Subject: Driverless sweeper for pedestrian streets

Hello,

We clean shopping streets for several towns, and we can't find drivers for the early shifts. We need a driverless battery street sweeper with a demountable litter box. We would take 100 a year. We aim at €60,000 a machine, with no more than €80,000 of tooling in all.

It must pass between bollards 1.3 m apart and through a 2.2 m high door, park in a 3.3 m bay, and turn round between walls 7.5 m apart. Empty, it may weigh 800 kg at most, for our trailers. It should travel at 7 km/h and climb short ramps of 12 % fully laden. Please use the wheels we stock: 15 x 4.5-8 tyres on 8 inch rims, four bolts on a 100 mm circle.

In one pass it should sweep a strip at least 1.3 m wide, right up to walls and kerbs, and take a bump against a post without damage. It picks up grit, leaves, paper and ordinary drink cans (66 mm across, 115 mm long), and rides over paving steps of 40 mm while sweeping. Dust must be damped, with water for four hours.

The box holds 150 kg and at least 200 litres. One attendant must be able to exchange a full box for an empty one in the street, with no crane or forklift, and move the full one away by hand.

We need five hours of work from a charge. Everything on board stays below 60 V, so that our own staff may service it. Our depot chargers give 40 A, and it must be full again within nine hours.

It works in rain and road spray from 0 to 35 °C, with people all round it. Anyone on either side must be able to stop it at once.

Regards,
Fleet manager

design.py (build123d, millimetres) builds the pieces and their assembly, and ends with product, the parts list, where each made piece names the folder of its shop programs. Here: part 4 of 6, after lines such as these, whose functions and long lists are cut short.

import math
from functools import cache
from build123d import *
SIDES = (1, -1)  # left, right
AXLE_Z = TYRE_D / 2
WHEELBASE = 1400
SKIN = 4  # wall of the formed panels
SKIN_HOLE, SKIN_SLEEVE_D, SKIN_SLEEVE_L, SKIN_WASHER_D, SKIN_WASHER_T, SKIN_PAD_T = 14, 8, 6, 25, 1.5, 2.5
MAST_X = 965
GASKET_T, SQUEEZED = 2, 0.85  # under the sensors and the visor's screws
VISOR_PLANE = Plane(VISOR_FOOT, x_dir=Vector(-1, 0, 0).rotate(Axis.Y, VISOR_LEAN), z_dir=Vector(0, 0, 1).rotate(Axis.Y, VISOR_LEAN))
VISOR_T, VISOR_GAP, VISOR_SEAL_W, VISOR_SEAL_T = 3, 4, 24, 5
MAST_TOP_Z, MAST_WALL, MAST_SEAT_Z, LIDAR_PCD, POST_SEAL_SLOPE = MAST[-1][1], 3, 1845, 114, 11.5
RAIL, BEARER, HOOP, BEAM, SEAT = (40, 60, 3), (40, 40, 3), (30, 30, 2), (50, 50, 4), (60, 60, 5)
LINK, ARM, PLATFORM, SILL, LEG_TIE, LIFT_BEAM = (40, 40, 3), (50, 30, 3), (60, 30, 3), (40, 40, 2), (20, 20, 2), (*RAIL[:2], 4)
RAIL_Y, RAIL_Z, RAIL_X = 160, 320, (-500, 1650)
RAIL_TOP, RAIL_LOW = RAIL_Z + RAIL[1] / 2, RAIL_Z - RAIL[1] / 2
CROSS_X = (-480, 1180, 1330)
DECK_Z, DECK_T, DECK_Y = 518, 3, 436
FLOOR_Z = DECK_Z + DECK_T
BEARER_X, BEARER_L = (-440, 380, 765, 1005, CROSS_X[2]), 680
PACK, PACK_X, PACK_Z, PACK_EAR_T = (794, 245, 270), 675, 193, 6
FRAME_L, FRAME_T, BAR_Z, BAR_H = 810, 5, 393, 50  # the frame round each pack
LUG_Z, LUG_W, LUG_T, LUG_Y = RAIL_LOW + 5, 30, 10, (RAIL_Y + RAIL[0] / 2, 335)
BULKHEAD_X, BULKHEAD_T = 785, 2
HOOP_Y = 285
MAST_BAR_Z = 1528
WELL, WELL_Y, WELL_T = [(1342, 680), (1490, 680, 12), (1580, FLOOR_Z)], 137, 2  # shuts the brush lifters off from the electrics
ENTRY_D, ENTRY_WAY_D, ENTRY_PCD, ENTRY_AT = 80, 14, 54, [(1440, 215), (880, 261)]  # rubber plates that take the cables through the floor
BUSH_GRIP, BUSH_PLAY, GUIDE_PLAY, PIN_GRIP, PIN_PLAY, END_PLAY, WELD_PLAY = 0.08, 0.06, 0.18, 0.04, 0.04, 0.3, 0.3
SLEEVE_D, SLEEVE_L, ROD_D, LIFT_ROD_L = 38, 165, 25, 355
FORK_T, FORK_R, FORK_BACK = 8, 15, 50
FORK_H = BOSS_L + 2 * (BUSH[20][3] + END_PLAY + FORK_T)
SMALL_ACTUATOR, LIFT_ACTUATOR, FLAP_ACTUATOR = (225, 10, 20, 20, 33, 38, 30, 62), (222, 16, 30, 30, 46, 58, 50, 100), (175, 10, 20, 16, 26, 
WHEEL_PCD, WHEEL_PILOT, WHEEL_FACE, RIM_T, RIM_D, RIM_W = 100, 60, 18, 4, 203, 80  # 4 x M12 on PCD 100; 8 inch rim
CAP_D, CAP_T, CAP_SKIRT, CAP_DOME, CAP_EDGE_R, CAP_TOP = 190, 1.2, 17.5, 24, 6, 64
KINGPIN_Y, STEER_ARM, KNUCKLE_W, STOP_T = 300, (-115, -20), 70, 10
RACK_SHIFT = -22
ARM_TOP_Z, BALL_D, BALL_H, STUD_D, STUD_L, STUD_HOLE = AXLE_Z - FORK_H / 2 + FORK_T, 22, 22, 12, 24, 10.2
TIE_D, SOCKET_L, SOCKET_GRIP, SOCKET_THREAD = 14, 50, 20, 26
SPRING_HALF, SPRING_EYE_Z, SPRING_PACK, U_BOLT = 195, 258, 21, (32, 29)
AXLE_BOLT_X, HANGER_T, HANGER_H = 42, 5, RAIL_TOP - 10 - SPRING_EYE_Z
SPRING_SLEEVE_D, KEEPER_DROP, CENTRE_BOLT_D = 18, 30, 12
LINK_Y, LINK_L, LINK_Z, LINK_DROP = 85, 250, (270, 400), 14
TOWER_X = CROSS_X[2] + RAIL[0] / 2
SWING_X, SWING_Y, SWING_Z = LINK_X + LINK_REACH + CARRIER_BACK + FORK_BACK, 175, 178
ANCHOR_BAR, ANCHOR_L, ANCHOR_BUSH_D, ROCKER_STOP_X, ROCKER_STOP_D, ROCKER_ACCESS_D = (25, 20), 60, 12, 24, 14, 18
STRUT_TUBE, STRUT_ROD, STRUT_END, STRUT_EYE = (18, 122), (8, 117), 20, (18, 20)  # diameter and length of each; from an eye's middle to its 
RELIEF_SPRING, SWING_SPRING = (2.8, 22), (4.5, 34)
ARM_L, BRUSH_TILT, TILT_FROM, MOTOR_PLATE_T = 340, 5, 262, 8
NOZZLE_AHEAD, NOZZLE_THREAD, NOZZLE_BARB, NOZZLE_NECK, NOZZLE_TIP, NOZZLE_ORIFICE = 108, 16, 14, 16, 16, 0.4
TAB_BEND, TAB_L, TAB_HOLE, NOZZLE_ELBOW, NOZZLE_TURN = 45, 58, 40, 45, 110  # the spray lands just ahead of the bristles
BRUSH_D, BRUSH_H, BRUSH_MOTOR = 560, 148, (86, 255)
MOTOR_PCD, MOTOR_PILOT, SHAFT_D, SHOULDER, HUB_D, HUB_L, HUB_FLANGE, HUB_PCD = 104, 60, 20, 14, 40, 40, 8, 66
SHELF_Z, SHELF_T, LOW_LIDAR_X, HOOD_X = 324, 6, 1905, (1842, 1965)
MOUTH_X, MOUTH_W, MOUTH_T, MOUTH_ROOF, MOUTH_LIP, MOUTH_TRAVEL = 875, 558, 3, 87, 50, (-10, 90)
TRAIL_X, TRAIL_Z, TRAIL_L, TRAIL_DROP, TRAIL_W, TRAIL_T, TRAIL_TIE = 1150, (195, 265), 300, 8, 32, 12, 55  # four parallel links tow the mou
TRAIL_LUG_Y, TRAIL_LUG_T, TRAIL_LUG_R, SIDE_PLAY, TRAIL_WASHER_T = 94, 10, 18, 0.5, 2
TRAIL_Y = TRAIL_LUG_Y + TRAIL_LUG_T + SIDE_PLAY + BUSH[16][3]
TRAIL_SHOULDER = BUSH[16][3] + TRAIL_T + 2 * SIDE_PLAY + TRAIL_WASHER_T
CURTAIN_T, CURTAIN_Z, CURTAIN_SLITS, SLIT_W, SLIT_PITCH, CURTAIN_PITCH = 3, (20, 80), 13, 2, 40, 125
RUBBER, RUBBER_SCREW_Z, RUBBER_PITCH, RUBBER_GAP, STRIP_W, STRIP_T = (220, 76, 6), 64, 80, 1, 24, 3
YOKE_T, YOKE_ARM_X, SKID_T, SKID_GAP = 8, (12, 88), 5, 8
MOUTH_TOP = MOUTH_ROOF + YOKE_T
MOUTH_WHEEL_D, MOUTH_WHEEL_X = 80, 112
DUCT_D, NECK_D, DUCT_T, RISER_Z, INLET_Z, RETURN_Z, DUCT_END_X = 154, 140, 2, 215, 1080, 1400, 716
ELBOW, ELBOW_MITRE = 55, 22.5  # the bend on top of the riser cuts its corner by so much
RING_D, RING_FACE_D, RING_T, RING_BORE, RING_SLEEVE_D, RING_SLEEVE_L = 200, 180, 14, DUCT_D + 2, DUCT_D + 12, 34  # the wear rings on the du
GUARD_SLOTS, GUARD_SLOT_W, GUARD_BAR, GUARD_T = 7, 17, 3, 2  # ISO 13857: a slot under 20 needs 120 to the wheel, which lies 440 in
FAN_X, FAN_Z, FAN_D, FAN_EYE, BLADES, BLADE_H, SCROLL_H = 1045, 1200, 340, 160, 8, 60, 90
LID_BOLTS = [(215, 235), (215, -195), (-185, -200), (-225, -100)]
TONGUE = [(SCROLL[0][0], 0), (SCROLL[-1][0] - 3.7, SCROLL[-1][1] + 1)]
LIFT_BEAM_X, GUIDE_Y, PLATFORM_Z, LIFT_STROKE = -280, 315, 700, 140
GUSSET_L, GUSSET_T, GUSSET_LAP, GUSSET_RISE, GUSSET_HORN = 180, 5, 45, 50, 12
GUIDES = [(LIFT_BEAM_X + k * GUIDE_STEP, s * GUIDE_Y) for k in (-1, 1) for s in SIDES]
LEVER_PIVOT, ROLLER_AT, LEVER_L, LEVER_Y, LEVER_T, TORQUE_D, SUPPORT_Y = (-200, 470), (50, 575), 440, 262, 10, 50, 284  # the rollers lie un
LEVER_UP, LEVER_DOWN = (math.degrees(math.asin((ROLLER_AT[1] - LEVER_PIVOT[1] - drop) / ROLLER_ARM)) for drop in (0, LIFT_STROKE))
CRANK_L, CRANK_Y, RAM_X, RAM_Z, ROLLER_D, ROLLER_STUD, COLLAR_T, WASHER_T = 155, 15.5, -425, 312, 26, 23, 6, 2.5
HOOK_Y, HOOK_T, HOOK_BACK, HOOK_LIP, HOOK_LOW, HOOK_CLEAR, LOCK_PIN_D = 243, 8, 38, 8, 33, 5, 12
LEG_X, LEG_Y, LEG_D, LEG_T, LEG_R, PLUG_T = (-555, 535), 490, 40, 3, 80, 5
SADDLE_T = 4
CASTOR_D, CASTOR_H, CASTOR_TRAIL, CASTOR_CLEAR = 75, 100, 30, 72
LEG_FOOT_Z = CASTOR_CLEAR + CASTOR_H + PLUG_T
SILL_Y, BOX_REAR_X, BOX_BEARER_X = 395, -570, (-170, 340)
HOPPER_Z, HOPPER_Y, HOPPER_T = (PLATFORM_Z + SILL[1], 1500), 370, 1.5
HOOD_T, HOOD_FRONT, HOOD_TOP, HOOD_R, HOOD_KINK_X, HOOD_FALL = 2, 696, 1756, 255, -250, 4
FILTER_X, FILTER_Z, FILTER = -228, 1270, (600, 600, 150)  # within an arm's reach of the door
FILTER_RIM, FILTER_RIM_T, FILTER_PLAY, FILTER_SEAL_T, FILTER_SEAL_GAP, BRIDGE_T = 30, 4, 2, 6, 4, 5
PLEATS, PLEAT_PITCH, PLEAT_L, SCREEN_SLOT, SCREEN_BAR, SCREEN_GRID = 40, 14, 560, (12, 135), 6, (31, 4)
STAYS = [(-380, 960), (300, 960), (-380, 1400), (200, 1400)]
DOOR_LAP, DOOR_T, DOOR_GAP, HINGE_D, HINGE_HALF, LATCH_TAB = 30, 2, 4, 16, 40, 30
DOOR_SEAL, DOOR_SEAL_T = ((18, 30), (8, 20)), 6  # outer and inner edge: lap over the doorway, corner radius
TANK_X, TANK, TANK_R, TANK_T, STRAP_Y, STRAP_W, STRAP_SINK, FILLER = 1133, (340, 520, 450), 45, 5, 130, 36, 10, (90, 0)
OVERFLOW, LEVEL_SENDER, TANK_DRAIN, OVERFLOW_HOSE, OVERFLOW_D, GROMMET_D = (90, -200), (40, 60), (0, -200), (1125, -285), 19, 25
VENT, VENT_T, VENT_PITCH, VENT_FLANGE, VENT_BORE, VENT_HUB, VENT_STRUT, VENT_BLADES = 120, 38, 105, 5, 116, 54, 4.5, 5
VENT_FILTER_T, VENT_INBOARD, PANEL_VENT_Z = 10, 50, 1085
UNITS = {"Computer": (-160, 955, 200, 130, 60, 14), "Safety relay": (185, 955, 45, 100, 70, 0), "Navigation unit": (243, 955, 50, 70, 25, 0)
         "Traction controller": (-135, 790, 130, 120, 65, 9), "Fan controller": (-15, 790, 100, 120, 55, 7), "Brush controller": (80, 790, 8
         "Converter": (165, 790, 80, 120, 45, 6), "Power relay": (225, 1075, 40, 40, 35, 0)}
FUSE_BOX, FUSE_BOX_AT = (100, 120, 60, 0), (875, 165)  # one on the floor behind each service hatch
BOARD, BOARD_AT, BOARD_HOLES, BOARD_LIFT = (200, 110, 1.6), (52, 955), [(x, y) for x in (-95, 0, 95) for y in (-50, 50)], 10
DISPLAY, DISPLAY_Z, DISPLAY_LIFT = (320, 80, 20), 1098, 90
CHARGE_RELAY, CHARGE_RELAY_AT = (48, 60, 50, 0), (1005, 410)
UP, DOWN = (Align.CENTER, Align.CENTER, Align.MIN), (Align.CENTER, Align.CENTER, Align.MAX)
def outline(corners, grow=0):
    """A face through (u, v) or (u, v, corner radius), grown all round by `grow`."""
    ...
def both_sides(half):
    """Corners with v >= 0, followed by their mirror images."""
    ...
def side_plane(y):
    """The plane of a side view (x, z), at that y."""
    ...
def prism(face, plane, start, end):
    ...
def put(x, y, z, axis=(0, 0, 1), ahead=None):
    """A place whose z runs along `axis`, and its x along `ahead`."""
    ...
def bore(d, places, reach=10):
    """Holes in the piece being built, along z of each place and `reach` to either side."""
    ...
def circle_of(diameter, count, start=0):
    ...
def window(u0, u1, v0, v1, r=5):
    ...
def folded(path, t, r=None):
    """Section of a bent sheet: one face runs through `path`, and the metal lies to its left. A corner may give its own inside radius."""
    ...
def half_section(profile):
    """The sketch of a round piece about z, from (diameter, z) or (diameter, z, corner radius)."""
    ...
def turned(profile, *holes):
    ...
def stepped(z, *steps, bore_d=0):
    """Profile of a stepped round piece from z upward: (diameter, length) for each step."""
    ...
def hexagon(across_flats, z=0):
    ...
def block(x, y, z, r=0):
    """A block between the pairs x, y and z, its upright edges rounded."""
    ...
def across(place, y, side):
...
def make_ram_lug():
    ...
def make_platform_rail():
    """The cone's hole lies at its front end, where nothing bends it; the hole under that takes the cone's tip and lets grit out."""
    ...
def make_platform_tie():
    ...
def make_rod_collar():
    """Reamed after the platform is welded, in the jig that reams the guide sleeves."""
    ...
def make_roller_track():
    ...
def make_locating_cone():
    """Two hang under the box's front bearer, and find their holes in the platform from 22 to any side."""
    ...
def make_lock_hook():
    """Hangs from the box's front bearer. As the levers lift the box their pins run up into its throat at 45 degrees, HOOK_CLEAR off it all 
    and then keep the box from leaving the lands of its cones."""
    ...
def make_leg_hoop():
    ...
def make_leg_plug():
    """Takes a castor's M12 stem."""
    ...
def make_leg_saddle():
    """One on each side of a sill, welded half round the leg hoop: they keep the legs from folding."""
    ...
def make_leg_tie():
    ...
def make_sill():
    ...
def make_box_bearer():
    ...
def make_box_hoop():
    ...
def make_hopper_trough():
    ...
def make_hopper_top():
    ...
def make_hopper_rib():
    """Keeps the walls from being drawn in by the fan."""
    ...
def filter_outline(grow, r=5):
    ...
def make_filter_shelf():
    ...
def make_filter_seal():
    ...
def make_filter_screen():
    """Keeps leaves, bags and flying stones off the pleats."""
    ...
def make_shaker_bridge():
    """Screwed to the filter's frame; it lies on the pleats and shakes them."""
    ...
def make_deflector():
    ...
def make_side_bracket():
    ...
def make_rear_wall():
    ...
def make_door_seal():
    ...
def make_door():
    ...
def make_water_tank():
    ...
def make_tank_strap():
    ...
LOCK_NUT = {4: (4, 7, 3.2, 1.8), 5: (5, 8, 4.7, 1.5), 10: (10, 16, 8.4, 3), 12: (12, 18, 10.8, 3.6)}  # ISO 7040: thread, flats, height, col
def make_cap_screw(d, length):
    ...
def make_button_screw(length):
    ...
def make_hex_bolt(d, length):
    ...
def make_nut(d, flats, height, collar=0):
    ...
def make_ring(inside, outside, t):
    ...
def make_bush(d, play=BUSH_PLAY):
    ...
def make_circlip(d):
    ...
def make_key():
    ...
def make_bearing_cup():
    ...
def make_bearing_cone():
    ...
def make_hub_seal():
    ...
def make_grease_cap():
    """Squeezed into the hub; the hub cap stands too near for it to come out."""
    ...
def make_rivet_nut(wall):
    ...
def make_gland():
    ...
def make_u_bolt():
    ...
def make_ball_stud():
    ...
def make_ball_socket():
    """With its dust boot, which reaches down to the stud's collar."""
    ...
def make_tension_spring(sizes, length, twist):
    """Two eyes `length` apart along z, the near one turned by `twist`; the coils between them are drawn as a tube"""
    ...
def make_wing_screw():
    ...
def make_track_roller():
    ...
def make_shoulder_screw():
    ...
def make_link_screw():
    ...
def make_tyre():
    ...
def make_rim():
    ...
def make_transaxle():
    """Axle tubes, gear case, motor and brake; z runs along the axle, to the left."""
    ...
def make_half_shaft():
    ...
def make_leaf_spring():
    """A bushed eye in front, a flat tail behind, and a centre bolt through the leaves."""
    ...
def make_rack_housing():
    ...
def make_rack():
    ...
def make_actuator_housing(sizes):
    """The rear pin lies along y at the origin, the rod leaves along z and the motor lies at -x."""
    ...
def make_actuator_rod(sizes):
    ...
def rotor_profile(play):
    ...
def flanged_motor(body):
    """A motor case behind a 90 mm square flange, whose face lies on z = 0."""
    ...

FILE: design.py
@cache
def make_brush_motor():
    d, length = BRUSH_MOTOR
    with BuildPart() as case:
        add(flanged_motor([(0, -length), (d, -length, 6), (d, 40 - length), (d - 4, 40 - length), (d - 4, -100), (d + 2, -100), (d + 2, -10), (0, -10)]))
        add(block((-d / 2 - 14, 0), (-20, 20), (8 - length, 58 - length), 4))  # terminal box
    return case.part


def make_fan_motor():
    return flanged_motor(stepped(-185, (120, 25), *[(136, 6), (124, 8)] * 10, (136, 10)))


@cache
def make_motor_shaft():
    end = SHOULDER + HUB_L - 1
    key = make_key()
    with BuildPart() as shaft:
        revolve(half_section(rotor_profile(0)[:-1] + [(SHAFT_D - 0.02, SHOULDER), (SHAFT_D - 0.02, end - 1), (SHAFT_D - 2, end), (6, end), (6, end - 18), (0, end - 18)]), Axis.Z)
        add(key, mode=Mode.SUBTRACT)
    return shaft.part


@cache
def make_brush():
    """A dished disc with a ring of slanting tufts; z points at the road."""
    root, tip = Pos(140, 0, 50) * window(-16, 16, -7, 7, 0), Pos(BRUSH_D / 2 - 35, 0, BRUSH_H) * outline([(-35, -11), (34, -16), (34, 16), (-35, 11)])
    tuft = Solid.make_loft([root.outer_wire(), tip.outer_wire()], ruled=True)
    with BuildPart() as brush:
        revolve(half_section([(HUB_D + 0.5, 0), (100, 0), (150, 32), (320, 42), (324, 56), (140, 46), (90, 8), (HUB_D + 0.5, 8)]), Axis.Z)
        add([Rot(0, 0, 7.5 * k) * tuft for k in range(48)])
        bore(6.6, circle_of(HUB_PCD, 4, 45))
    return brush.part

@cache
def make_nozzle():
    """Its tip leans toward +x; its nut clamps it as it is aimed."""
    elbow = Pos(0, 0, NOZZLE_NECK) * Rot(0, NOZZLE_ELBOW, 0)
    with BuildPart() as nozzle:
        revolve(half_section(stepped(-NOZZLE_THREAD - NOZZLE_BARB, (8, NOZZLE_BARB), (12, NOZZLE_THREAD), (20, 6), (12, NOZZLE_NECK - 6))), Axis.Z)
        with Locations(elbow):
            Sphere(8)
            Cylinder(5, NOZZLE_TIP, align=UP)
            Sphere(2, mode=Mode.SUBTRACT)
            Cylinder(NOZZLE_ORIFICE / 2, NOZZLE_TIP, align=UP, mode=Mode.SUBTRACT)
        with Locations((0, 0, NOZZLE_NECK)):
            Cylinder(1.5, NOZZLE_NECK + NOZZLE_THREAD + NOZZLE_BARB, align=DOWN, mode=Mode.SUBTRACT)
    return nozzle.part


def strut_eye():
    with Locations(put(0, 0, 0, (0, 1, 0))):
        Cylinder(STRUT_EYE[0] / 2, STRUT_EYE[1])
        Cylinder(5.05, STRUT_EYE[1], mode=Mode.SUBTRACT)


@cache
def make_strut_tube():
    """The gas spring's tube: its eye lies along y at the origin, and the rod leaves along z."""
    d, length = STRUT_TUBE
    end, rod = STRUT_END + length, STRUT_ROD[0] + 0.2
    with BuildPart() as tube:
        revolve(half_section([(0, 0), (10, 0), (10, STRUT_END), (d, STRUT_END, 3), (d, end, 2), (rod, end), (rod, STRUT_END + 6), (0, STRUT_END + 6)]), Axis.Z)
        strut_eye()
    return tube.part


@cache
def make_strut_rod():
    with BuildPart() as rod:
        Cylinder(STRUT_ROD[0] / 2, STRUT_END + STRUT_ROD[1], align=DOWN)
        strut_eye()
    return rod.part


@cache
def make_mouth_wheel():
    return turned([(12.2, 0.5), (24, 0.5), (24, 3), (MOUTH_WHEEL_D, 3, 6), (MOUTH_WHEEL_D, 28, 6), (24, 28), (24, 29.7), (12.2, 29.7)])


def make_riser_cuff():
    return turned([(NECK_D - 1, -3), (NECK_D + 2, -6), (DUCT_D + 8, -6), (DUCT_D + 8, 22), (DUCT_D, 22), (DUCT_D, 0), (NECK_D + 2, 0)])


@cache
def make_port_seal():
    """A rubber bellows: one collar is bonded to the duct, and the other is stretched over the wear ring's sleeve."""
    near, far, crest, wall = RING_SLEEVE_D - 2, DUCT_D, RING_D - 4, 3
    line = [(near, 0), (near, 10), (crest, 22), (crest, 28), (far, 48), (far, 66)]  # free it is 76 long, and the box squeezes it to 66; drawn as it sits
    with BuildPart() as bellows:
        revolve(Plane.XZ * folded([(d / 2, RING_T + z) for d, z in line[::-1]], wall, 2), Axis.Z)
    return bellows.part


def make_post_seal():
    """A sleeve that is stretched over the mast's post, with a brim that lies on the sloping visor."""
    with BuildPart() as seal:
        with Locations(Rot(0, POST_SEAL_SLOPE, 0) * Pos(0, 0, -0.6)):
            Cylinder(26, 3, align=UP)
        Cylinder(17, 50)
        split(bisect_by=Plane(Rot(0, POST_SEAL_SLOPE, 0)).offset(-0.6))
        bore(29.4, [Pos()], 30)
    return seal.part


@cache
def make_castor_head():
    return turned(stepped(-9.9, (17, 2), (12, 2.9), (44, 5), (12, 25)))


@cache
def make_castor_fork():
    axle = CASTOR_D / 2 - CASTOR_H
    cheek = outline([(-16, -5.2), (CASTOR_TRAIL - 4, axle - 12, 9), (CASTOR_TRAIL + 14, axle - 5, 9), (16, -5.2)])
    with BuildPart() as fork:
        revolve(half_section(stepped(-7.7, (44, 2.5), bore_d=12.2)), Axis.Z)
        add([prism(cheek, Plane.XZ, s * 14.5, s * 17) for s in SIDES])
        add(prism(folded([(12, -21), (48, -21), (80, -32)], 2.5), Plane.XZ, -14.5, 14.5))  # brake pedal
        with Locations(put(CASTOR_TRAIL, 0, axle, (0, 1, 0))):
            Cylinder(4, 40)
    return fork.part


@cache
def make_castor_wheel():
    return turned(both_sides([(8.2, 14.3), (18, 14.3), (18, 6), (55, 6), (55, 12.5), (CASTOR_D, 12.5, 5)]))


@cache
def make_hinge_pin():
    return turned([(0, -HINGE_HALF), (HINGE_D, -HINGE_HALF, 5), (HINGE_D, 0), (9, 0), (9, 29), (0, 29)])


@cache
def make_hinge_socket():
    return turned([(9.1, 0), (HINGE_D, 0), (HINGE_D, HINGE_HALF, 5), (0, HINGE_HALF), (0, 31), (9.1, 31)])


def make_latch_body():
    return turned(stepped(-7.5, (22, 7.5), (30, 5), bore_d=10.1))


def make_latch_handle():
    with BuildPart() as handle:
        revolve(half_section(stepped(-2 * DOOR_T - DOOR_GAP, (10, 2 * DOOR_T + DOOR_GAP + 5.1), (20, 16))), Axis.Z)
        add(block((-6, 6), (-38, 38), (18, 30), 5))
        add(block((-3.5, 3.5), (-3.5, 3.5), (-13, -7)))
    return handle.part


def make_latch_cam():
    face = -2 * DOOR_T - DOOR_GAP
    with BuildPart() as cam:
        extrude(Pos(0, 0, face) * (window(-10, 45, -18, 18, 8) - window(-3.5, 3.5, -3.5, 3.5, 0)), amount=-4)
        add([prism(outline([(4 * s, face), (19 * s, face), (19 * s, face - 3)]), Plane.YZ, 15, 50) for s in SIDES], mode=Mode.SUBTRACT)  # ramps that draw the door onto its seal
    return cam.part


@cache
def make_battery():
    length, width, height = PACK
    low, outer = PACK_Z, DECK_Y
    with BuildPart() as pack:
        add(prism(window(-length / 2, length / 2, low, low + height, 8), Plane.XZ, -outer, width - outer))
        add([block((k * 30 - 20, k * 30 + 20), (outer - 70, outer - 10), (low + height, low + height + 32), 4) for k in (-1, 1)])  # plug sockets
        add([block((k * (length / 2 - 10), k * (FRAME_L / 2 + LUG_W)), (outer - width + 4, LUG_Y[1]), (LUG_Z - PACK_EAR_T, LUG_Z), 6) for k in (-1, 1)])  # ears
        bore(10, PACK_SCREWS)
    return pack.part


def eared_base(width, length):
    add(block((-width / 2, width / 2), (-length / 2 - 14, length / 2 + 14), (0, EAR_T), 4))
    bore(5.5, ears(Pos(), length))


def make_unit(width, height, depth, fins):
    """An electrical unit in its case, with mounting ears, cooling fins and a row of sockets."""
    with BuildPart() as unit:
        eared_base(width, height)
        add(block((-width / 2, width / 2), (-height / 2, height / 2), (EAR_T, depth), 4))
        if fins:
            with Locations((0, 16, depth)), GridLocations(width / (fins + 1), 0, fins, 1):
                Box(7, height - 30, 24, mode=Mode.SUBTRACT)
        add(block((6 - width / 2, width / 2 - 6), (4 - height / 2, 24 - height / 2), (depth, depth + 8), 3))
    return unit.part


def make_display():
    width, height, depth = DISPLAY
    with BuildPart() as display:
        add(block((-width / 2 - 16, width / 2 + 16), (-height / 2, height / 2), (0, EAR_T), 4))
        add(block((-width / 2, width / 2), (-height / 2, height / 2), (EAR_T, depth)))
        bore(5.5, DISPLAY_HOLES)
    return display.part


@cache
def make_standoff(d, flats, length):
    with BuildPart() as post:
        extrude(hexagon(flats), amount=length)
        Cylinder(d / 2, 6, align=DOWN)
        bore(d, [Pos(0, 0, length)], 2 * d + 1)
    return post.part


def make_pump():
    with BuildPart() as pump:
        eared_base(70, PUMP_L)
        add(block((-20, 20), (-50, 50), (EAR_T, 20)))
        add(put(0, 0, 44, (0, 1, 0)) * turned(stepped(-PUMP_L / 2, (44, 20), (76, 45), (62, PUMP_L - 65))))
    return pump.part


@cache
def make_contactor():
    with BuildPart() as contactor:
        eared_base(40, CONTACTOR_L)
        Cylinder(CONTACTOR_L / 2, 68, align=UP)
        with Locations((0, -16, 68), (0, 16, 68)):
            Cylinder(7, 14, align=UP)
    return contactor.part


def make_shaker():
    with BuildPart() as shaker:
        eared_base(44, SHAKER_L)
        add(block((-14, 14), (-25, 25), (EAR_T, 15)))
        add(put(0, 0, 34, (0, 1, 0)) * turned(stepped(-SHAKER_L / 2, (56, 20), (50, SHAKER_L - 40), (56, 20))))
    return shaker.part


def make_filter():
    """Pleated cloth in a steel frame, which stands up through the shelf from the rim round its foot. Its 6.5 m2 pass 0.4 m3/s at 0.06 m/s."""
    depth = FILTER[2]
    with BuildPart() as panel:
        extrude(FILTER_TOP * filter_outline(0), amount=-depth)
        extrude(filter_outline(FILTER_RIM), amount=-FILTER_RIM_T)
        for z, count in ((-depth, PLEATS), (0, PLEATS + 1)):
            with Locations(FILTER_TOP * Pos(0, 0, z)), GridLocations(PLEAT_PITCH, 0, count, 1):
                Box(PLEAT_PITCH / 2 - 1.5, PLEAT_L, 2 * depth - 4, mode=Mode.SUBTRACT)  # pleats
        bore(5.5, FILTER_HOLES)
        bore(5, [FILTER_TOP * hole for hole in BRIDGE_HOLES])
    return panel.part


@cache
def make_vent_frame():
    """Its inlet flange lies on z = 0, and four struts carry the motor at its outlet."""
    with BuildPart() as frame:
        with BuildSketch(Plane.XY, Plane.XY.offset(VENT_T - VENT_FLANGE)):
            RectangleRounded(VENT, VENT, 6)
        extrude(amount=VENT_FLANGE)
        Cylinder(VENT / 2 - 0.2, VENT_T, align=UP)
        bore(VENT_BORE, [Pos()], VENT_T)
        with Locations((0, 0, VENT_T)):
            Cylinder(VENT_HUB / 2, VENT_STRUT, align=DOWN)
            Box(VENT_BORE + 1, VENT_STRUT, VENT_STRUT, align=DOWN)
            Box(VENT_STRUT, VENT_BORE + 1, VENT_STRUT, align=DOWN)
        bore(4.3, VENT_HOLES, VENT_T)
    return frame.part


@cache
def make_vent_rotor():  # its blades are drawn flat
    length = VENT_T - VENT_STRUT - 1.4
    with BuildPart() as rotor:
        with Locations((0, 0, 1 + length / 2)):
            Cylinder(VENT_HUB / 2, length)
            with PolarLocations((VENT_HUB + VENT_BORE) / 4 - 5, VENT_BLADES):
                Box(32, 36, 1.5, rotation=(-40, 0, 0))
    return rotor.part


@cache
def make_vent_filter():  # the mat behind its grille is left out
    with BuildPart() as guard:
        with BuildSketch():
            RectangleRounded(VENT + 4, VENT + 4, 6)
        extrude(amount=VENT_FILTER_T)
        with BuildSketch():
            with GridLocations(0, 9, 1, 12):
                Rectangle(VENT, 7)
            Circle(VENT_BORE / 2, mode=Mode.INTERSECT)
        extrude(amount=VENT_FILTER_T, mode=Mode.SUBTRACT)
        bore(4.5, VENT_HOLES, VENT_FILTER_T)
    return guard.part


def make_hopper_drain():
    """Its flange lies on the hopper's floor, and its cap is unscrewed from below."""
    return turned([(0, -40), (38, -40), (38, -24), (36, -24), (36, -16), (40, -16), (40, 0), (54, 0), (50, 1), (30, 1), (30, -36), (0, -36)])


def make_seat_sensor():
    return turned(stepped(-20, (12, PLATFORM[1] - PLATFORM[2] + 18)))


def make_tank_filler():
    return turned(stepped(-8, (49.8, 8), (66, 14), (16, 14), bore_d=8))


def make_tank_outlet():
    return turned(stepped(-40, (19.8, 40), (30, 8), (10, 16), bore_d=6))


def make_tank_overflow():
    return turned(stepped(-TANK_T, (19.8, TANK_T), (30, 8), (16, 16), bore_d=13))


def make_tank_drain():
    return turned(stepped(-TANK_T, (19.8, TANK_T), (30, 8), (22, 4), (28, 14))[1:] + [(0, 22), (14, 22), (14, -TANK_T)])


def make_level_sender():
    return turned(stepped(20 - TANK[2], (12, TANK[2] - 30), (19.8, 10), (32, 14)))


@cache
def make_cable_entry():
    """The membranes that close each way round its cable are left out"""
    return turned(stepped(-2, (ENTRY_D + 4, 2), (ENTRY_D, DECK_T), (ENTRY_D + 6, 2)), (ENTRY_WAY_D, ENTRY_WAYS))


def make_hose_grommet():
    return turned(stepped(-2, (GROMMET_D + 4, 2), (GROMMET_D, DECK_T), (GROMMET_D + 6, 2), bore_d=OVERFLOW_D))


@cache
def make_lead_clip():
    with BuildPart() as clip:
        add(block((-16, 6), (-5, 5), (0, 1.5)))
        with Locations(put(-16, 0, 3, (0, 1, 0))):
            Cylinder(3, 10)
            Cylinder(1.6, 10, mode=Mode.SUBTRACT)
        bore(5.3, [Pos()])
    return clip.part


def make_lidar():
    return turned([(0, 0), (126, 0), (126, 4), (103, 4), (103, 20), (100, 20), (100, 56), (103, 56), (103, 72, 8), (0, 72)], (3.3, circle_of(LIDAR_PCD, 3)))


def make_low_lidar():
    with BuildPart() as lidar:
        revolve(half_section([(0, 0), (80, 0), (80, 22), (74, 24), (68, 52, 5), (0, 52)]), Axis.Z)
        bore(5, [Pos(0, screw.position.Y) for screw in LOW_LIDAR_SCREWS], 11)
    return lidar.part


def bezel(hole, rim, high, deep):
    """A round fitting that is pushed into a hole from outside."""
    return turned([(0, -deep), (hole - 2, -deep), (hole - 2, -17), (hole, -16), (hole, 0), (rim, 0), (rim, high, 1.5), (rim - 8, high), (rim - 9, high - 0.8), (0, high - 0.8)])


@cache
def make_sonar():
    return bezel(22, 28, 5, 24)


@cache
def make_lens():
    return bezel(16, 19, 3, 24)


def make_key_switch():
    return bezel(22, 42, 7, 36)


def make_water_inlet():
    return turned(stepped(-36, (14, 20), (22, 16), (42, 7), bore_d=10))


@cache
def make_start_button():
    return bezel(16, 19, 3, 30)


@cache
def make_stop_button():
    return turned([(0, -40), (20, -40), (20, -16), (22, -16), (22, 0.05), (29.5, 0.05), (29.5, 11), (18, 11), (18, 18), (40, 18), (40, 34, 9), (0, 34)])


@cache
def make_tail_lamp():
    return bezel(40, 68, 10, 24)


@cache
def make_charge_socket():
    return bezel(40, 56, 16, 36)


@cache
def make_sounder():
    return bezel(40, 50, 10, 30)


def make_isolator():
    body = bezel(40, 56, 8, 48)
    with BuildPart() as switch:
        add([body, block((-22, 22), (-5, 5), (6, 24), 4)])
    return switch.part


def make_box_socket():
    return turned(stepped(-24, (20, 8), (22, 16), (28, 3), (16, 10)))


def make_box_plug():
    with BuildPart() as elbow:
        revolve(half_section([(16, 3), (26, 3), (26, 16), (22, 16), (22, 38, 5), (0, 38), (0, 13), (16, 13)]), Axis.Z)
        with Locations(put(0, 0, 27, (0, 1, 0))):
            Cylinder(6, 30, align=UP)
    return elbow.part


@cache
def make_camera(d, length):
    return turned([(0, -length), (d, -length), (d, 0), (0.8 * d, 0), (0.45 * d, 0.16 * d, 0.4 * d), (0, 0.16 * d)])


def make_cable_bush():
    return turned(stepped(-1.5, (15, 1.5), (11.9, BEARER[2] + 0.1), bore_d=10)[:-1] + [(12.7, BEARER[2] + 0.1), (11.4, 7), (11.4, 60), (10, 60)])


# ======== Assembly
if __name__ == "__main__":
    brow, visor_screw = VISOR_PLANE.location * visor_seats()[1][2].location, Pos(0, 0, VISOR_GAP + VISOR_T + SQUEEZED * GASKET_T)
    skin_screw = Pos(0, 0, SKIN_SLEEVE_L - SKIN + SKIN_WASHER_T)
    assembly = Compound(children=[
        *[Pos(0, s * RAIL_Y, RAIL_Z) * make_rail() for s in SIDES],  # Rail
        Pos(CROSS_X[0], 0, RAIL_Z) * ACROSS * make_tail_member(),  # Tail member-1
        *[Pos(x, 0, RAIL_Z) * ACROSS * make_cross_member() for x in CROSS_X[1:]],  # Cross member
        *[place * Rot(0, -90, 0) * make_post() for place in POSTS],  # Post
        *[Pos(x, 0, DECK_Z - BEARER[1] / 2) * ACROSS * make_bearer() for x in BEARER_X],  # Bearer
        Pos(LIFT_BEAM_X, 0, RAIL_TOP + RAIL[1] / 2) * ACROSS * make_lift_beam(),  # Lift beam-1
        *[place * make_beam_gusset() for s in SIDES for place in cheeks(Pos(LIFT_BEAM_X, s * RAIL_Y, RAIL_TOP), RAIL[0], GUSSET_T)],  # Beam gusset
        *[Pos(0, s * RAIL_Y, RAIL_LOW - SEAT[1] / 2) * make_axle_seat() for s in SIDES],  # Axle seat
        *[place * make_front_hanger() for eye, _ in SPRING_EYES[:2] for place in cheeks(eye, RAIL[0], HANGER_T)],  # Front hanger
        *[place * make_rear_hanger() for eye, _ in SPRING_EYES[2:] for place in cheeks(eye, RAIL[0], HANGER_T)],  # Rear hanger
        facing_ahead(RACK_PLATE_X) * make_rack_plate(),  # Rack plate-1
        *[place * make_pack_frame() for place in PACKS],  # Pack frame
        *[place * lug * make_pack_lug() for place in PACKS for lug in LUGS],  # Pack lug
        *[Pos(LIFT_BEAM_X, 0, 0) * Rot(0, 0, turn) * make_fairing_bracket() for turn in (0, 180)],  # Fairing bracket
        *[place * make_guide_sleeve() for place in SLEEVES],  # Guide sleeve
        Pos(MOUTH_X, 0, RAIL_TOP) * make_mouth_bridge(),  # Mouth bridge-1
        *[place * make_lever_support() for place in cheeks(LEVER, 2 * SUPPORT_Y, FORK_T)],  # Lever support
        *[place * make_ram_lug() for place in cheeks(RAM_EYES[0], 2 * CRANK_Y, FORK_T)],  # Ram lug
        *[Pos(TOWER_X, s * LINK_Y, 0) * make_link_tower() for s in SIDES],  # Link tower
        *[place * make_clevis() for place in CLEVISES],  # Clevis
        Pos(0, 0, SHELF_Z + SHELF_T + LIFT_BEAM[1] / 2) * make_nose_beam(),  # Nose beam-1
        Pos(0, 0, SHELF_Z) * make_lidar_shelf(),  # Lidar shelf-1
        Pos(0, 0, SHELF_Z + SHELF_T) * make_lidar_hood(),  # Lidar hood-1
        Pos() * make_cab_floor(),  # Cab floor-1
        *[side_plane(y).location * make_well_cheek() for y in (WELL_Y, WELL_T - WELL_Y)],  # Well cheek
        Pos(WELL[0][0], 0, FLOOR_Z) * Plane.YZ.location * make_well_back(),  # Well back-1
        Pos() * make_lifter_cover(),  # Lifter cover-1
        *[place * make_service_cover() for place in SERVICE_HATCHES],  # Service cover
        *[place * make_button_screw(12) for place in SERVICE_SCREWS + COVER_SCREWS],  # Cover screw
        *[place * make_vent_frame() for place in VENTS],  # Cooling fan
        *[place * make_vent_rotor() for place in VENTS],  # Cooling rotor
        *[behind(place, BULKHEAD_T) * make_vent_filter() for place in VENTS[:2]],  # Vent filter
        *[place * make_cap_screw(4, 25) for place in VENT_SCREWS],  # Vent screw
        *[place * hole * Pos(0, 0, VENT_FLANGE) * make_nut(*LOCK_NUT[4]) for place in VENTS for hole in VENT_HOLES],  # Vent nut
        *[place * make_cable_entry() for place in ENTRIES],  # Cable entry
        Pos(*OVERFLOW_HOSE, DECK_Z) * make_hose_grommet(),  # Hose grommet-1
        *[behind(place, SKIN) * make_cab_tab() for place in CAB_SCREWS[-2:]],  # Cab tab
        Pos() * make_bulkhead(),  # Bulkhead-1
        *[Pos(0, s * HOOP_Y, 0) * make_cab_hoop() for s in SIDES],  # Cab hoop
        Pos(MAST_X, 0, MAST_BAR_Z) * ACROSS * make_mast_bar(),  # Mast bar-1
        Pos(MAST_X, 0, MAST_SEAT_Z) * make_mast_post(),  # Mast post-1
        FAN * make_fan_shelf(),  # Fan shelf-1
        FAN * Pos(0, 0, 3) * make_fan_scroll(),  # Fan scroll-1
        FAN * Plane((*TONGUE[0], 3), x_dir=Vector(*TONGUE[1]) - Vector(*TONGUE[0])).location * Rot(90, 0, 0) * make_scroll_tongue(),  # Scroll tongue-1
        Pos(MOUTH_X, 0, INLET_Z - ELBOW) * make_riser(),  # Riser-1
        Pos(MOUTH_X - ELBOW, 0, INLET_Z) * Rot(0, -2 * ELBOW_MITRE, 0) * make_duct_elbow(),  # Duct elbow-1
        put(MOUTH_X - ELBOW, 0, INLET_Z, (1, 0, 0), (0, 0, 1)) * make_inlet_duct(),  # Inlet duct-1
        *[place * make_bush(20) for place in PIVOT_BUSHES],  # Pivot bush
        *[place * make_bush(ROD_D, GUIDE_PLAY) for place in GUIDE_BUSHES],  # Guide bush

        put(0, 0, AXLE_Z, (0, 1, 0)) * make_transaxle(),  # Transaxle-1
        *[place * make_half_shaft() for place in WHEELS[:2]],  # Half shaft
        *[place * Pos(0, 0, -10) * FLIP * make_hex_bolt(10, 30) for place in AXLE_BOLTS],  # Axle bolt
        *[place * Pos(0, 0, SEAT[2]) * make_nut(*LOCK_NUT[10]) for place in AXLE_BOLTS],  # Axle nut
        *[place * make_rim() for place in WHEELS],  # Rim
        *[place * make_tyre() for place in WHEELS],  # Tyre
        *[place * Pos(0, 0, WHEEL_FACE + RIM_T) * hole * make_hex_bolt(12, 20) for place in WHEELS for hole in circle_of(WHEEL_PCD, 4, 45)],  # Wheel bolt
        *[place * Pos(0, 0, CAP_TOP) * FLIP * make_hub_cap() for place in WHEELS],  # Hub cap
        *[place * Pos(0, 0, CAP_TOP - CAP_DOME - CAP_SKIRT + 1) * make_ring(CAP_D, CAP_D + 6, 12) for place in WHEELS],  # Cap ring
        Pos(WHEELBASE, 0, AXLE_Z) * ACROSS * make_axle_beam(),  # Axle beam-1
        *[place * turn * Pos(0, 0, -STOP_T / 2) * make_knuckle_stop() for place, turn in zip(KINGPINS, (Rot(), FLIP))],  # Knuckle stop
        *[place * make_pivot_boss() for place in KINGPINS + ARMS],  # Pivot boss
        *[place * make_leaf_spring() for place in SPRINGS],  # Leaf spring
        *[place * Pos(k * U_BOLT[0], 0, 0) * ACROSS * make_u_bolt() for place in SPRINGS for k in (-1, 1)],  # U bolt
        *[place * Pos(0, 0, -BEAM[1] - 8) * make_axle_plate() for place in SPRINGS],  # Axle plate
        *[place * Pos(k * U_BOLT[0], s * U_BOLT[1], -BEAM[1] - 8) * FLIP * make_nut(*LOCK_NUT[10]) for place in SPRINGS for k in (-1, 1) for s in SIDES],  # U bolt nut
        *[across(eye, -RAIL[0] / 2, s) * make_ring(12.1, SPRING_SLEEVE_D, RAIL[0]) for eye, s in HANGER_BOLTS],  # Spring sleeve
        *[across(eye, RAIL[0] / 2 + HANGER_T, s) * make_hex_bolt(12, 65) for eye, s in HANGER_BOLTS],  # Hanger bolt
        *[across(eye, RAIL[0] / 2 + HANGER_T, -s) * make_nut(*LOCK_NUT[12]) for eye, s in HANGER_BOLTS],  # Hanger nut
        KNUCKLES[0] * make_knuckle_left(),  # Knuckle left-1
        KNUCKLES[1] * make_knuckle_right(),  # Knuckle right-1
        *[place * make_kingpin() for place in PIVOT_PINS],  # Kingpin
        *[place * Pos(0, 0, -FORK_H - END_PLAY) * make_circlip(20) for place in PIVOT_PINS],  # Kingpin circlip
        *[place * make_stub_axle() for place in STUBS],  # Stub axle
        *[place * make_wheel_hub() for place in STUBS],  # Wheel hub
        *[place * make_bearing_cup() for place in BEARINGS],  # Bearing cup
        *[place * make_bearing_cone() for place in BEARINGS],  # Bearing cone
        *[place * Pos(0, 0, 4) * make_hub_seal() for place in STUBS],  # Hub seal
        *[place * Pos(0, 0, 15) * make_ring(21, 37, 3) for place in BEARINGS[2:]],  # Stub washer
        *[place * Pos(0, 0, z) * make_nut(20, 30, 10) for z in (18, 28) for place in BEARINGS[2:]],  # Stub nut
        *[place * Pos(0, 0, 13) * make_grease_cap() for place in BEARINGS[2:]],  # Grease cap
        RACK * make_rack_housing(),  # Rack housing-1
        RACK * Pos(0, RACK_SHIFT, 0) * make_rack(),  # Rack-1
        *[place * make_cap_screw(8, 25) for place in RACK_SCREWS],  # Rack screw
        *[place * make_ball_stud() for place in BALL_STUDS],  # Ball stud
        *[behind(place, FORK_T) * make_nut(*LOCK_NUT[STUD_D]) for place in BALL_STUDS],  # Ball stud nut
        *[place * make_ball_socket() for place in SOCKETS],  # Ball socket
        *[place * Rot(0, 90, 0) * make_tie_rod() for place in SOCKETS[:2]],  # Tie rod
        *[place * Rot(0, 90, 0) * Pos(0, 0, SOCKET_L) * make_nut(TIE_D, 21, 7) for place in SOCKETS],  # Tie rod nut

        *[place * make_lift_link() for place in LINKS],  # Lift link
        *[across(eye, 0, 1) * make_link_boss() for eye in LINK_EYES],  # Link boss
        *[place * make_bush(16) for place in LINK_BUSHES + TRAIL_BUSHES],  # Link bush
        *[place * make_link_pin() for place in LINK_PINS],  # Link pin
        *[place * make_circlip(16) for place in LINK_CLIPS + RAM_CLIPS],  # Link circlip
        *[Pos(SWING_X - FORK_BACK, s * LINK_Y, 0) * Rot(0, 0, 180) * make_carrier() for s in SIDES],  # Carrier
        SWINGS[0] * make_swing_fork_left(),  # Swing fork left-1
        SWINGS[1] * make_swing_fork_right(),  # Swing fork right-1
        *[place * turn * Pos(0, 0, -STOP_T / 2) * make_swing_stop() for place, turn in zip(SWINGS, (Rot(), FLIP))],  # Swing stop

        *[place * make_swing_anchor() for place in ROCKERS],  # Swing anchor
        *[place * Pos(0, 0, -ANCHOR_BAR[1] / 2) * make_ring(10 + BUSH_PLAY, ANCHOR_BUSH_D + BUSH_GRIP, ANCHOR_BAR[1]) for place in ROCKERS],  # Anchor bush
        *[place * make_rocker_plate() for rocker in ROCKERS for place in leaves(rocker)],  # Rocker plate
        *[place * ROCKER_STOP * make_rocker_stop() for place in ROCKERS],  # Rocker stop
        *[place * make_strut_lug() for eye in STRUT_LUGS for place in leaves(eye)],  # Strut lug
        *[place * make_strut_tube() for place, _ in STRUTS],  # Strut tube
        *[place * make_strut_rod() for _, place in STRUTS],  # Strut rod
        *[place * make_relief_stud() for place in RELIEF_STUDS],  # Relief stud
        *[place * make_arm_stud() for place in ARM_STUDS],  # Arm stud
        *[place * make_tension_spring(RELIEF_SPRING, round(length, 2), 0) for place, length in RELIEF_SPRINGS],  # Relief spring
        *[place * make_tension_spring(SWING_SPRING, round(length, 2), 90) for place, length in SWING_SPRINGS],  # Swing spring
        *[place * make_brush_arm() for place in ARMS],  # Brush arm
        *[place * make_motor_plate() for place in ARMS],  # Motor plate
        *[place * make_nozzle() for place in NOZZLES],  # Nozzle
        *[behind(place * NOZZLE, MOTOR_PLATE_T) * make_nut(12, 18, 6) for place in ARMS],  # Nozzle nut
        *[place * make_actuator_housing(SMALL_ACTUATOR) for place, _ in ACTUATORS[:2] + ACTUATORS[4:5]],  # Lifter housing
        *[place * make_actuator_rod(SMALL_ACTUATOR) for _, place in ACTUATORS[:2] + ACTUATORS[4:5]],  # Lifter rod
        *[place * make_actuator_housing(SMALL_ACTUATOR) for place, _ in ACTUATORS[2:4]],  # Actuator housing
        *[place * make_actuator_rod(SMALL_ACTUATOR) for _, place in ACTUATORS[2:4]],  # Actuator rod
        *[place * make_clevis_pin() for place in CLEVIS_PINS],  # Clevis pin
        *[place * make_circlip(10) for place in CLEVIS_CLIPS],  # Clevis circlip
        *[place * make_brush_motor() for place in MOTORS[:2]],  # Brush motor
        *[place * make_motor_shaft() for place in MOTORS[:2]],  # Brush shaft
        FAN * make_fan_motor(),  # Fan motor-1
        FAN * make_motor_shaft(),  # Fan shaft-1
        *[place * Pos(0, 0, t) * hole * make_cap_screw(6, 16) for place, t in zip(MOTORS, (MOTOR_PLATE_T, MOTOR_PLATE_T, 3)) for hole in circle_of(MOTOR_PCD, 4, 45)],  # Motor screw
        *[place * make_key() for place in MOTORS],  # Key
        *[place * Pos(0, 0, SHOULDER) * make_drive_hub() for place in MOTORS],  # Drive hub
        *[place * Pos(0, 0, SHOULDER + HUB_L) * make_ring(6.4, 30, 3) for place in MOTORS],  # Shaft washer
        *[place * Pos(0, 0, SHOULDER + HUB_L + 3) * make_cap_screw(6, 16) for place in MOTORS],  # Shaft screw
        *[place * Pos(0, 0, SHOULDER + HUB_FLANGE + 8) * hole * make_cap_screw(6, 16) for place in MOTORS[:2] for hole in circle_of(HUB_PCD, 4, 45)],  # Hub screw
        *[FAN_WHEEL * Pos(0, 0, 3) * hole * make_cap_screw(6, 10) for hole in circle_of(HUB_PCD, 4, 45)],  # Fan screw
        *[place * Pos(0, 0, SHOULDER + HUB_FLANGE) * make_brush() for place in MOTORS[:2]],  # Brush

        FAN_WHEEL * make_fan_disc(),  # Fan disc-1
        *[FAN_WHEEL * Rot(0, 0, 360 * k / BLADES) * put(0, FAN_EYE / 2, 3, (0, -1, 0)) * make_fan_vane() for k in range(BLADES)],  # Fan vane
        FAN_WHEEL * Pos(0, 0, 3 + BLADE_H) * make_fan_shroud(),  # Fan shroud-1
        FAN * Pos(0, 0, 3 + SCROLL_H) * make_fan_lid(),  # Fan lid-1
        Pos(FAN_X, 0, RETURN_Z) * make_fan_inlet(),  # Fan inlet-1
        put(FAN_X, 0, RETURN_Z, (1, 0, 0), (0, 0, 1)) * make_return_duct(),  # Return duct-1
        *[FAN * Pos(x, y, 3) * make_ring(5.3, 12, SCROLL_H) for x, y in LID_BOLTS],  # Lid spacer
        *[place * make_cap_screw(5, 110) for place in LID_SCREWS],  # Lid screw
        put(DUCT_END_X, 0, RETURN_Z, (1, 0, 0)) * Pos(0, 0, GUARD_T) * make_fan_guard(),  # Fan guard-1
        *[place * make_port_seal() for place in PORTS],  # Port seal
        *[place * make_port_ring() for place in PORTS],  # Port ring
        MOUTH * make_mouth(),  # Mouth-1
        MOUTH * Pos(0, 0, MOUTH_ROOF) * make_mouth_yoke(),  # Mouth yoke-1
        *[place * make_mouth_skid() for place in cheeks(MOUTH, MOUTH_W, SKID_T)],  # Mouth skid
        MOUTH * Pos(0, 0, MOUTH_TOP) * FLIP * make_mouth_neck(),  # Mouth neck-1
        Pos(MOUTH_X, 0, RISER_Z) * make_riser_cuff(),  # Riser cuff-1
        *[MOUTH * wall * Pos(0, RUBBER_GAP) * make_mouth_skirt() for wall in MOUTH_WALLS],  # Mouth skirt
        *[MOUTH * wall * Pos(0, 0, RUBBER[2]) * make_skirt_strip() for wall in MOUTH_WALLS],  # Skirt strip
        MOUTH * make_mouth_flap(),  # Mouth flap-1
        MOUTH * FLAP_WALL * make_flap_curtain(),  # Flap curtain-1
        MOUTH * FLAP_WALL * Pos(0, 0, CURTAIN_T) * make_flap_strip(),  # Flap strip-1
        ACTUATORS[5][0] * make_actuator_housing(FLAP_ACTUATOR),  # Flap actuator-1
        ACTUATORS[5][1] * make_actuator_rod(FLAP_ACTUATOR),  # Flap rod-1
        *[MOUTH * place * Pos(0, 0, t + STRIP_T) * make_button_screw(20) for places, t in ((SKIRT_SCREWS, RUBBER[2]), (CURTAIN_SCREWS, CURTAIN_T)) for place in places],  # Skirt screw
        *[behind(MOUTH * place, MOUTH_T) * make_nut(*LOCK_NUT[5]) for place in SKIRT_SCREWS + CURTAIN_SCREWS],  # Skirt nut
        *[MOUTH * place * make_mouth_wheel() for place in MOUTH_AXLES],  # Mouth wheel
        *[MOUTH * place * make_shoulder_screw() for place in MOUTH_AXLES],  # Shoulder screw
        *[behind(MOUTH * place, SKID_T) * make_nut(*LOCK_NUT[10]) for place in MOUTH_AXLES],  # Shoulder nut
        *[place * make_mouth_lug() for place in cheeks(TRAIL_EYES[0], 2 * TRAIL_LUG_Y, TRAIL_LUG_T)],  # Mouth lug
        *[place * make_mouth_hanger() for place in cheeks(TRAIL_EYES[2], 2 * TRAIL_LUG_Y, TRAIL_LUG_T)],  # Mouth hanger
        *[place * make_mouth_link() for link in TRAILS for place in cheeks(link, 2 * TRAIL_Y, TRAIL_T)],  # Mouth link
        TRAILS[0] * Pos(TRAIL_L - TRAIL_TIE, 0, 0) * ACROSS * make_link_tie(),  # Link tie-1
        *[place * make_link_screw() for place in TRAIL_SCREWS],  # Link screw
        *[place * Pos(0, 0, TRAIL_SHOULDER - TRAIL_WASHER_T) * make_ring(16.2, 28, TRAIL_WASHER_T) for place in TRAIL_SCREWS],  # Link washer
        *[behind(place, TRAIL_LUG_T) * make_nut(12, 18, 6) for place in TRAIL_SCREWS],  # Link nut

        *[place * make_lift_rod() for place in GUIDE_RODS],  # Lift rod
        *[behind(place, PLATFORM[2]) * make_cap_screw(10, 20) for place in GUIDE_RODS],  # Rod screw
        across(LEVER, 0, 1) * make_lever_shaft(),  # Lever shaft-1
        *[across(LEVER, SUPPORT_Y + FORK_T, s) * make_ring(10.5, 30, WASHER_T) for s in SIDES],  # Lever washer
        *[across(LEVER, SUPPORT_Y + FORK_T + WASHER_T, s) * make_cap_screw(10, 20) for s in SIDES],  # Lever screw
        across(LEVER, 0, 1) * make_torque_tube(),  # Torque tube-1
        *[place * make_lift_lever() for place in cheeks(LEVER * Rot(0, -LEVER_UP, 0), 2 * LEVER_Y, LEVER_T)],  # Lift lever
        *[place * make_lift_crank() for place in cheeks(CRANK, 2 * CRANK_Y, FORK_T)],  # Lift crank
        *[across(ROLLER, LEVER_Y + LEVER_T, s) * make_track_roller() for s in SIDES],  # Track roller
        *[across(ROLLER, LEVER_Y, s) * FLIP * make_nut(10, 16, 8.4) for s in SIDES],  # Roller nut
        *[across(TIP, LEVER_Y, s) * FLIP * make_shoulder_screw() for s in SIDES],  # Lock pin
        RAM[0] * make_actuator_housing(LIFT_ACTUATOR),  # Ram housing-1
        RAM[1] * make_actuator_rod(LIFT_ACTUATOR),  # Ram rod-1
        *[place * make_ram_pin() for place in RAM_PINS],  # Ram pin
        *[Pos(0, s * GUIDE_Y, PLATFORM_Z - PLATFORM[1] / 2) * make_platform_rail() for s in SIDES],  # Platform rail
        Pos(BOX_BEARER_X[1], 0, PLATFORM_Z - PLATFORM[1] / 2) * ACROSS * make_platform_tie(),  # Platform tie-1
        SEAT_SENSOR * make_seat_sensor(),  # Seat sensor-1
        *[place * make_nut(12, 17, 4) for place in (SEAT_SENSOR, behind(SEAT_SENSOR, PLATFORM[2]))],  # Sensor nut
        *[Pos(x, y, PLATFORM_Z - PLATFORM[1] - COLLAR_T) * make_rod_collar() for x, y in GUIDES],  # Rod collar
        *[place * make_roller_track() for place in cheeks(ROLLER, 2 * (GUIDE_Y - FORK_T) - PLATFORM[0], FORK_T)],  # Roller track
        *[Pos(BOX_BEARER_X[1], s * GUIDE_Y, PLATFORM_Z) * FLIP * make_locating_cone() for s in SIDES],  # Locating cone

        *[Pos(0, s * SILL_Y, PLATFORM_Z + SILL[1] / 2) * make_sill() for s in SIDES],  # Sill
        *[Pos(x, 0, PLATFORM_Z + BEARER[1] / 2) * ACROSS * make_box_bearer() for x in BOX_BEARER_X],  # Box bearer
        *[place * make_lock_hook() for place in cheeks(TIP, 2 * HOOK_Y, HOOK_T)],  # Lock hook
        *[Pos(x, 0, 0) * ACROSS * make_leg_hoop() for x in LEG_X],  # Leg hoop
        *[place * make_leg_saddle() for x in LEG_X for s in SIDES for place in cheeks(Pos(x, s * SILL_Y, PLATFORM_Z - LEG_D / 2), SILL[0], SADDLE_T)],  # Leg saddle
        Pos(LEG_X[0], 0, LEG_FOOT_Z + 15) * ACROSS * make_leg_tie(),  # Leg tie-1
        *[place * make_leg_plug() for place in FEET],  # Leg plug
        *[place * make_castor_head() for place in FEET],  # Castor head
        *[place * make_castor_fork() for place in FEET],  # Castor fork
        *[place * make_castor_wheel() for place in CASTOR_AXLES],  # Castor wheel
        *[Pos(0, s * SILL_Y, 0) * make_box_hoop() for s in SIDES],  # Box hoop
        Pos() * make_hopper_trough(),  # Hopper trough-1
        Pos() * make_hopper_top(),  # Hopper top-1
        *[place * make_hopper_rib() for place in RIBS],  # Hopper rib
        Pos() * make_filter_shelf(),  # Filter shelf-1
        Pos() * make_deflector(),  # Deflector-1
        *[Pos(x, 0, z) * turn * make_side_bracket() for turn in (Rot(), FLIP) for x, z in STAYS],  # Side bracket
        facing_ahead(BOX_REAR_X - DOOR_T) * make_rear_wall(),  # Rear wall-1
        facing_ahead(BOX_REAR_X - DOOR_T - DOOR_SEAL_T) * make_door_seal(),  # Door seal-1
        Pos() * make_door(),  # Door-1
        *[place * make_hinge_pin() for place in HINGES + FLAP_HINGES],  # Hinge pin
        *[place * make_hinge_socket() for place in HINGES + FLAP_HINGES],  # Hinge socket
        LATCH * make_latch_body(),  # Latch body-1
        LATCH * make_latch_handle(),  # Latch handle-1
        LATCH * make_latch_cam(),  # Latch cam-1
        HOPPER_DRAIN * make_hopper_drain(),  # Hopper drain-1
        FILTER_AT * make_filter(),  # Filter-1
        FILTER_AT * Pos(0, 0, FILTER_SEAL_GAP - FILTER_SEAL_T) * make_filter_seal(),  # Filter seal-1
        FILTER_AT * Pos(0, 0, -FILTER_RIM_T - HOPPER_T) * make_filter_screen(),  # Filter screen-1
        FILTER_AT * FILTER_TOP * make_shaker_bridge(),  # Shaker bridge-1
        *[SHAKER * hole * make_button_screw(12) for hole in BRIDGE_HOLES],  # Bridge screw
        *[place * make_wing_screw() for place in FILTER_SCREWS],  # Filter screw
        SHAKER * make_shaker(),  # Shaker-1
        *[place * make_button_screw(8) for place in ears(SHAKER, SHAKER_L)],  # Shaker screw
        Pos() * make_box_hood(),  # Box hood-1
        *[place * make_button_screw(12) for place in HOOD_SCREWS],  # Hood screw
        Pos() * make_box_side_left(),  # Box side left-1
        Pos() * make_box_side_right(),  # Box side right-1

        *[place * make_battery() for place in PACKS],  # Battery
        *[place * screw * make_cap_screw(8, 16) for place in PACKS for screw in PACK_SCREWS],  # Pack screw
        TANK_AT * make_water_tank(),  # Water tank-1
        TANK_AT * Pos(*FILLER, TANK[2]) * make_tank_filler(),  # Tank filler-1
        TANK_AT * TANK_OUTLET * make_tank_outlet(),  # Tank outlet-1
        TANK_AT * Pos(*OVERFLOW, TANK[2]) * make_tank_overflow(),  # Tank overflow-1
        TANK_AT * Pos(*TANK_DRAIN) * FLIP * make_tank_drain(),  # Tank drain-1
        TANK_AT * Pos(*LEVEL_SENDER, TANK[2]) * make_level_sender(),  # Level sender-1
        *[TANK_AT * Pos(0, s * STRAP_Y, 0) * make_tank_strap() for s in SIDES],  # Tank strap
        *[place * make_button_screw(12) for place in STRAP_SCREWS],  # Strap screw
        PUMP * make_pump(),  # Pump-1
        *[place * make_contactor() for place in CONTACTORS],  # Contactor
        RELAY * make_unit(*CHARGE_RELAY),  # Charge relay-1
        *[place * make_button_screw(16) for place in FLOOR_SCREWS],  # Floor screw
        Pos() * make_electrical_panel(),  # Electrical panel-1
        *[place * make_button_screw(16) for place in PANEL_SCREWS],  # Panel screw
        unit_at("Computer") * make_unit(*UNITS["Computer"][2:]),  # Computer-1
        unit_at("Safety relay") * make_unit(*UNITS["Safety relay"][2:]),  # Safety relay-1
        unit_at("Navigation unit") * make_unit(*UNITS["Navigation unit"][2:]),  # Navigation unit-1
        unit_at("Traction controller") * make_unit(*UNITS["Traction controller"][2:]),  # Traction controller-1
        unit_at("Fan controller") * make_unit(*UNITS["Fan controller"][2:]),  # Fan controller-1
        unit_at("Brush controller") * make_unit(*UNITS["Brush controller"][2:]),  # Brush controller-1
        unit_at("Converter") * make_unit(*UNITS["Converter"][2:]),  # Converter-1
        FUSE_BOXES[0] * make_unit(*FUSE_BOX),  # Fuse box-1
        FUSE_BOXES[1] * make_unit(*FUSE_BOX),  # Drive fuse box-1
        unit_at("Power relay") * make_unit(*UNITS["Power relay"][2:]),  # Power relay-1
        *[place * make_button_screw(10) for place in UNIT_SCREWS],  # Unit screw
        *[place * make_standoff(3, 5.5, BOARD_LIFT) for place in BOARD_POSTS],  # Board standoff
        on_panel(*BOARD_AT, BOARD_LIFT) * make_control_board(),  # Control board-1
        *[place * Pos(0, 0, BOARD_LIFT + BOARD[2]) * make_cap_screw(3, 6) for place in BOARD_POSTS],  # Board screw
        *[on_panel(0, DISPLAY_Z) * hole * make_standoff(5, 8, DISPLAY_LIFT) for hole in DISPLAY_HOLES],  # Display standoff
        on_panel(0, DISPLAY_Z, DISPLAY_LIFT) * make_display(),  # Display-1
        *[on_panel(0, DISPLAY_Z, DISPLAY_LIFT + EAR_T) * hole * make_button_screw(12) for hole in DISPLAY_HOLES],  # Display screw
        *[place * make_gland() for place in GLANDS],  # Gland
        *[behind(place, wall) * make_nut(16, 22, 4) for place, wall in zip(GLANDS, [BULKHEAD_T] * 2 + [HOOD_T + HOPPER_T])],  # Gland nut
        Pos(MAST_X, 0, MAST_BAR_Z - BEARER[1] / 2) * make_cable_bush(),  # Cable bush-1
        ISOLATOR * make_isolator(),  # Isolator-1
        BOX_SOCKET * make_box_socket(),  # Box socket-1
        BOX_SOCKET * make_box_plug(),  # Box plug-1
        *[place * make_rivet_nut(2) for place in RIVET_NUTS],  # Rivet nut
        *[place * make_rivet_nut(3) for place in FRAME_RIVET_NUTS],  # Frame rivet nut
        Pos(LOW_LIDAR_X, 0, SHELF_Z + SHELF_T) * make_low_lidar(),  # Low lidar-1
        *[place * make_button_screw(12) for place in LOW_LIDAR_SCREWS],  # Low lidar screw

        Pos() * make_deck(),  # Deck-1
        *[place * make_button_screw(16) for place in DECK_SCREWS],  # Deck screw
        Pos() * make_tail_panel(),  # Tail panel-1
        *[place * make_button_screw(12) for place in TAIL_SCREWS],  # Tail screw
        *[place * make_tail_lamp() for place in on_tail("lamp")],  # Tail lamp
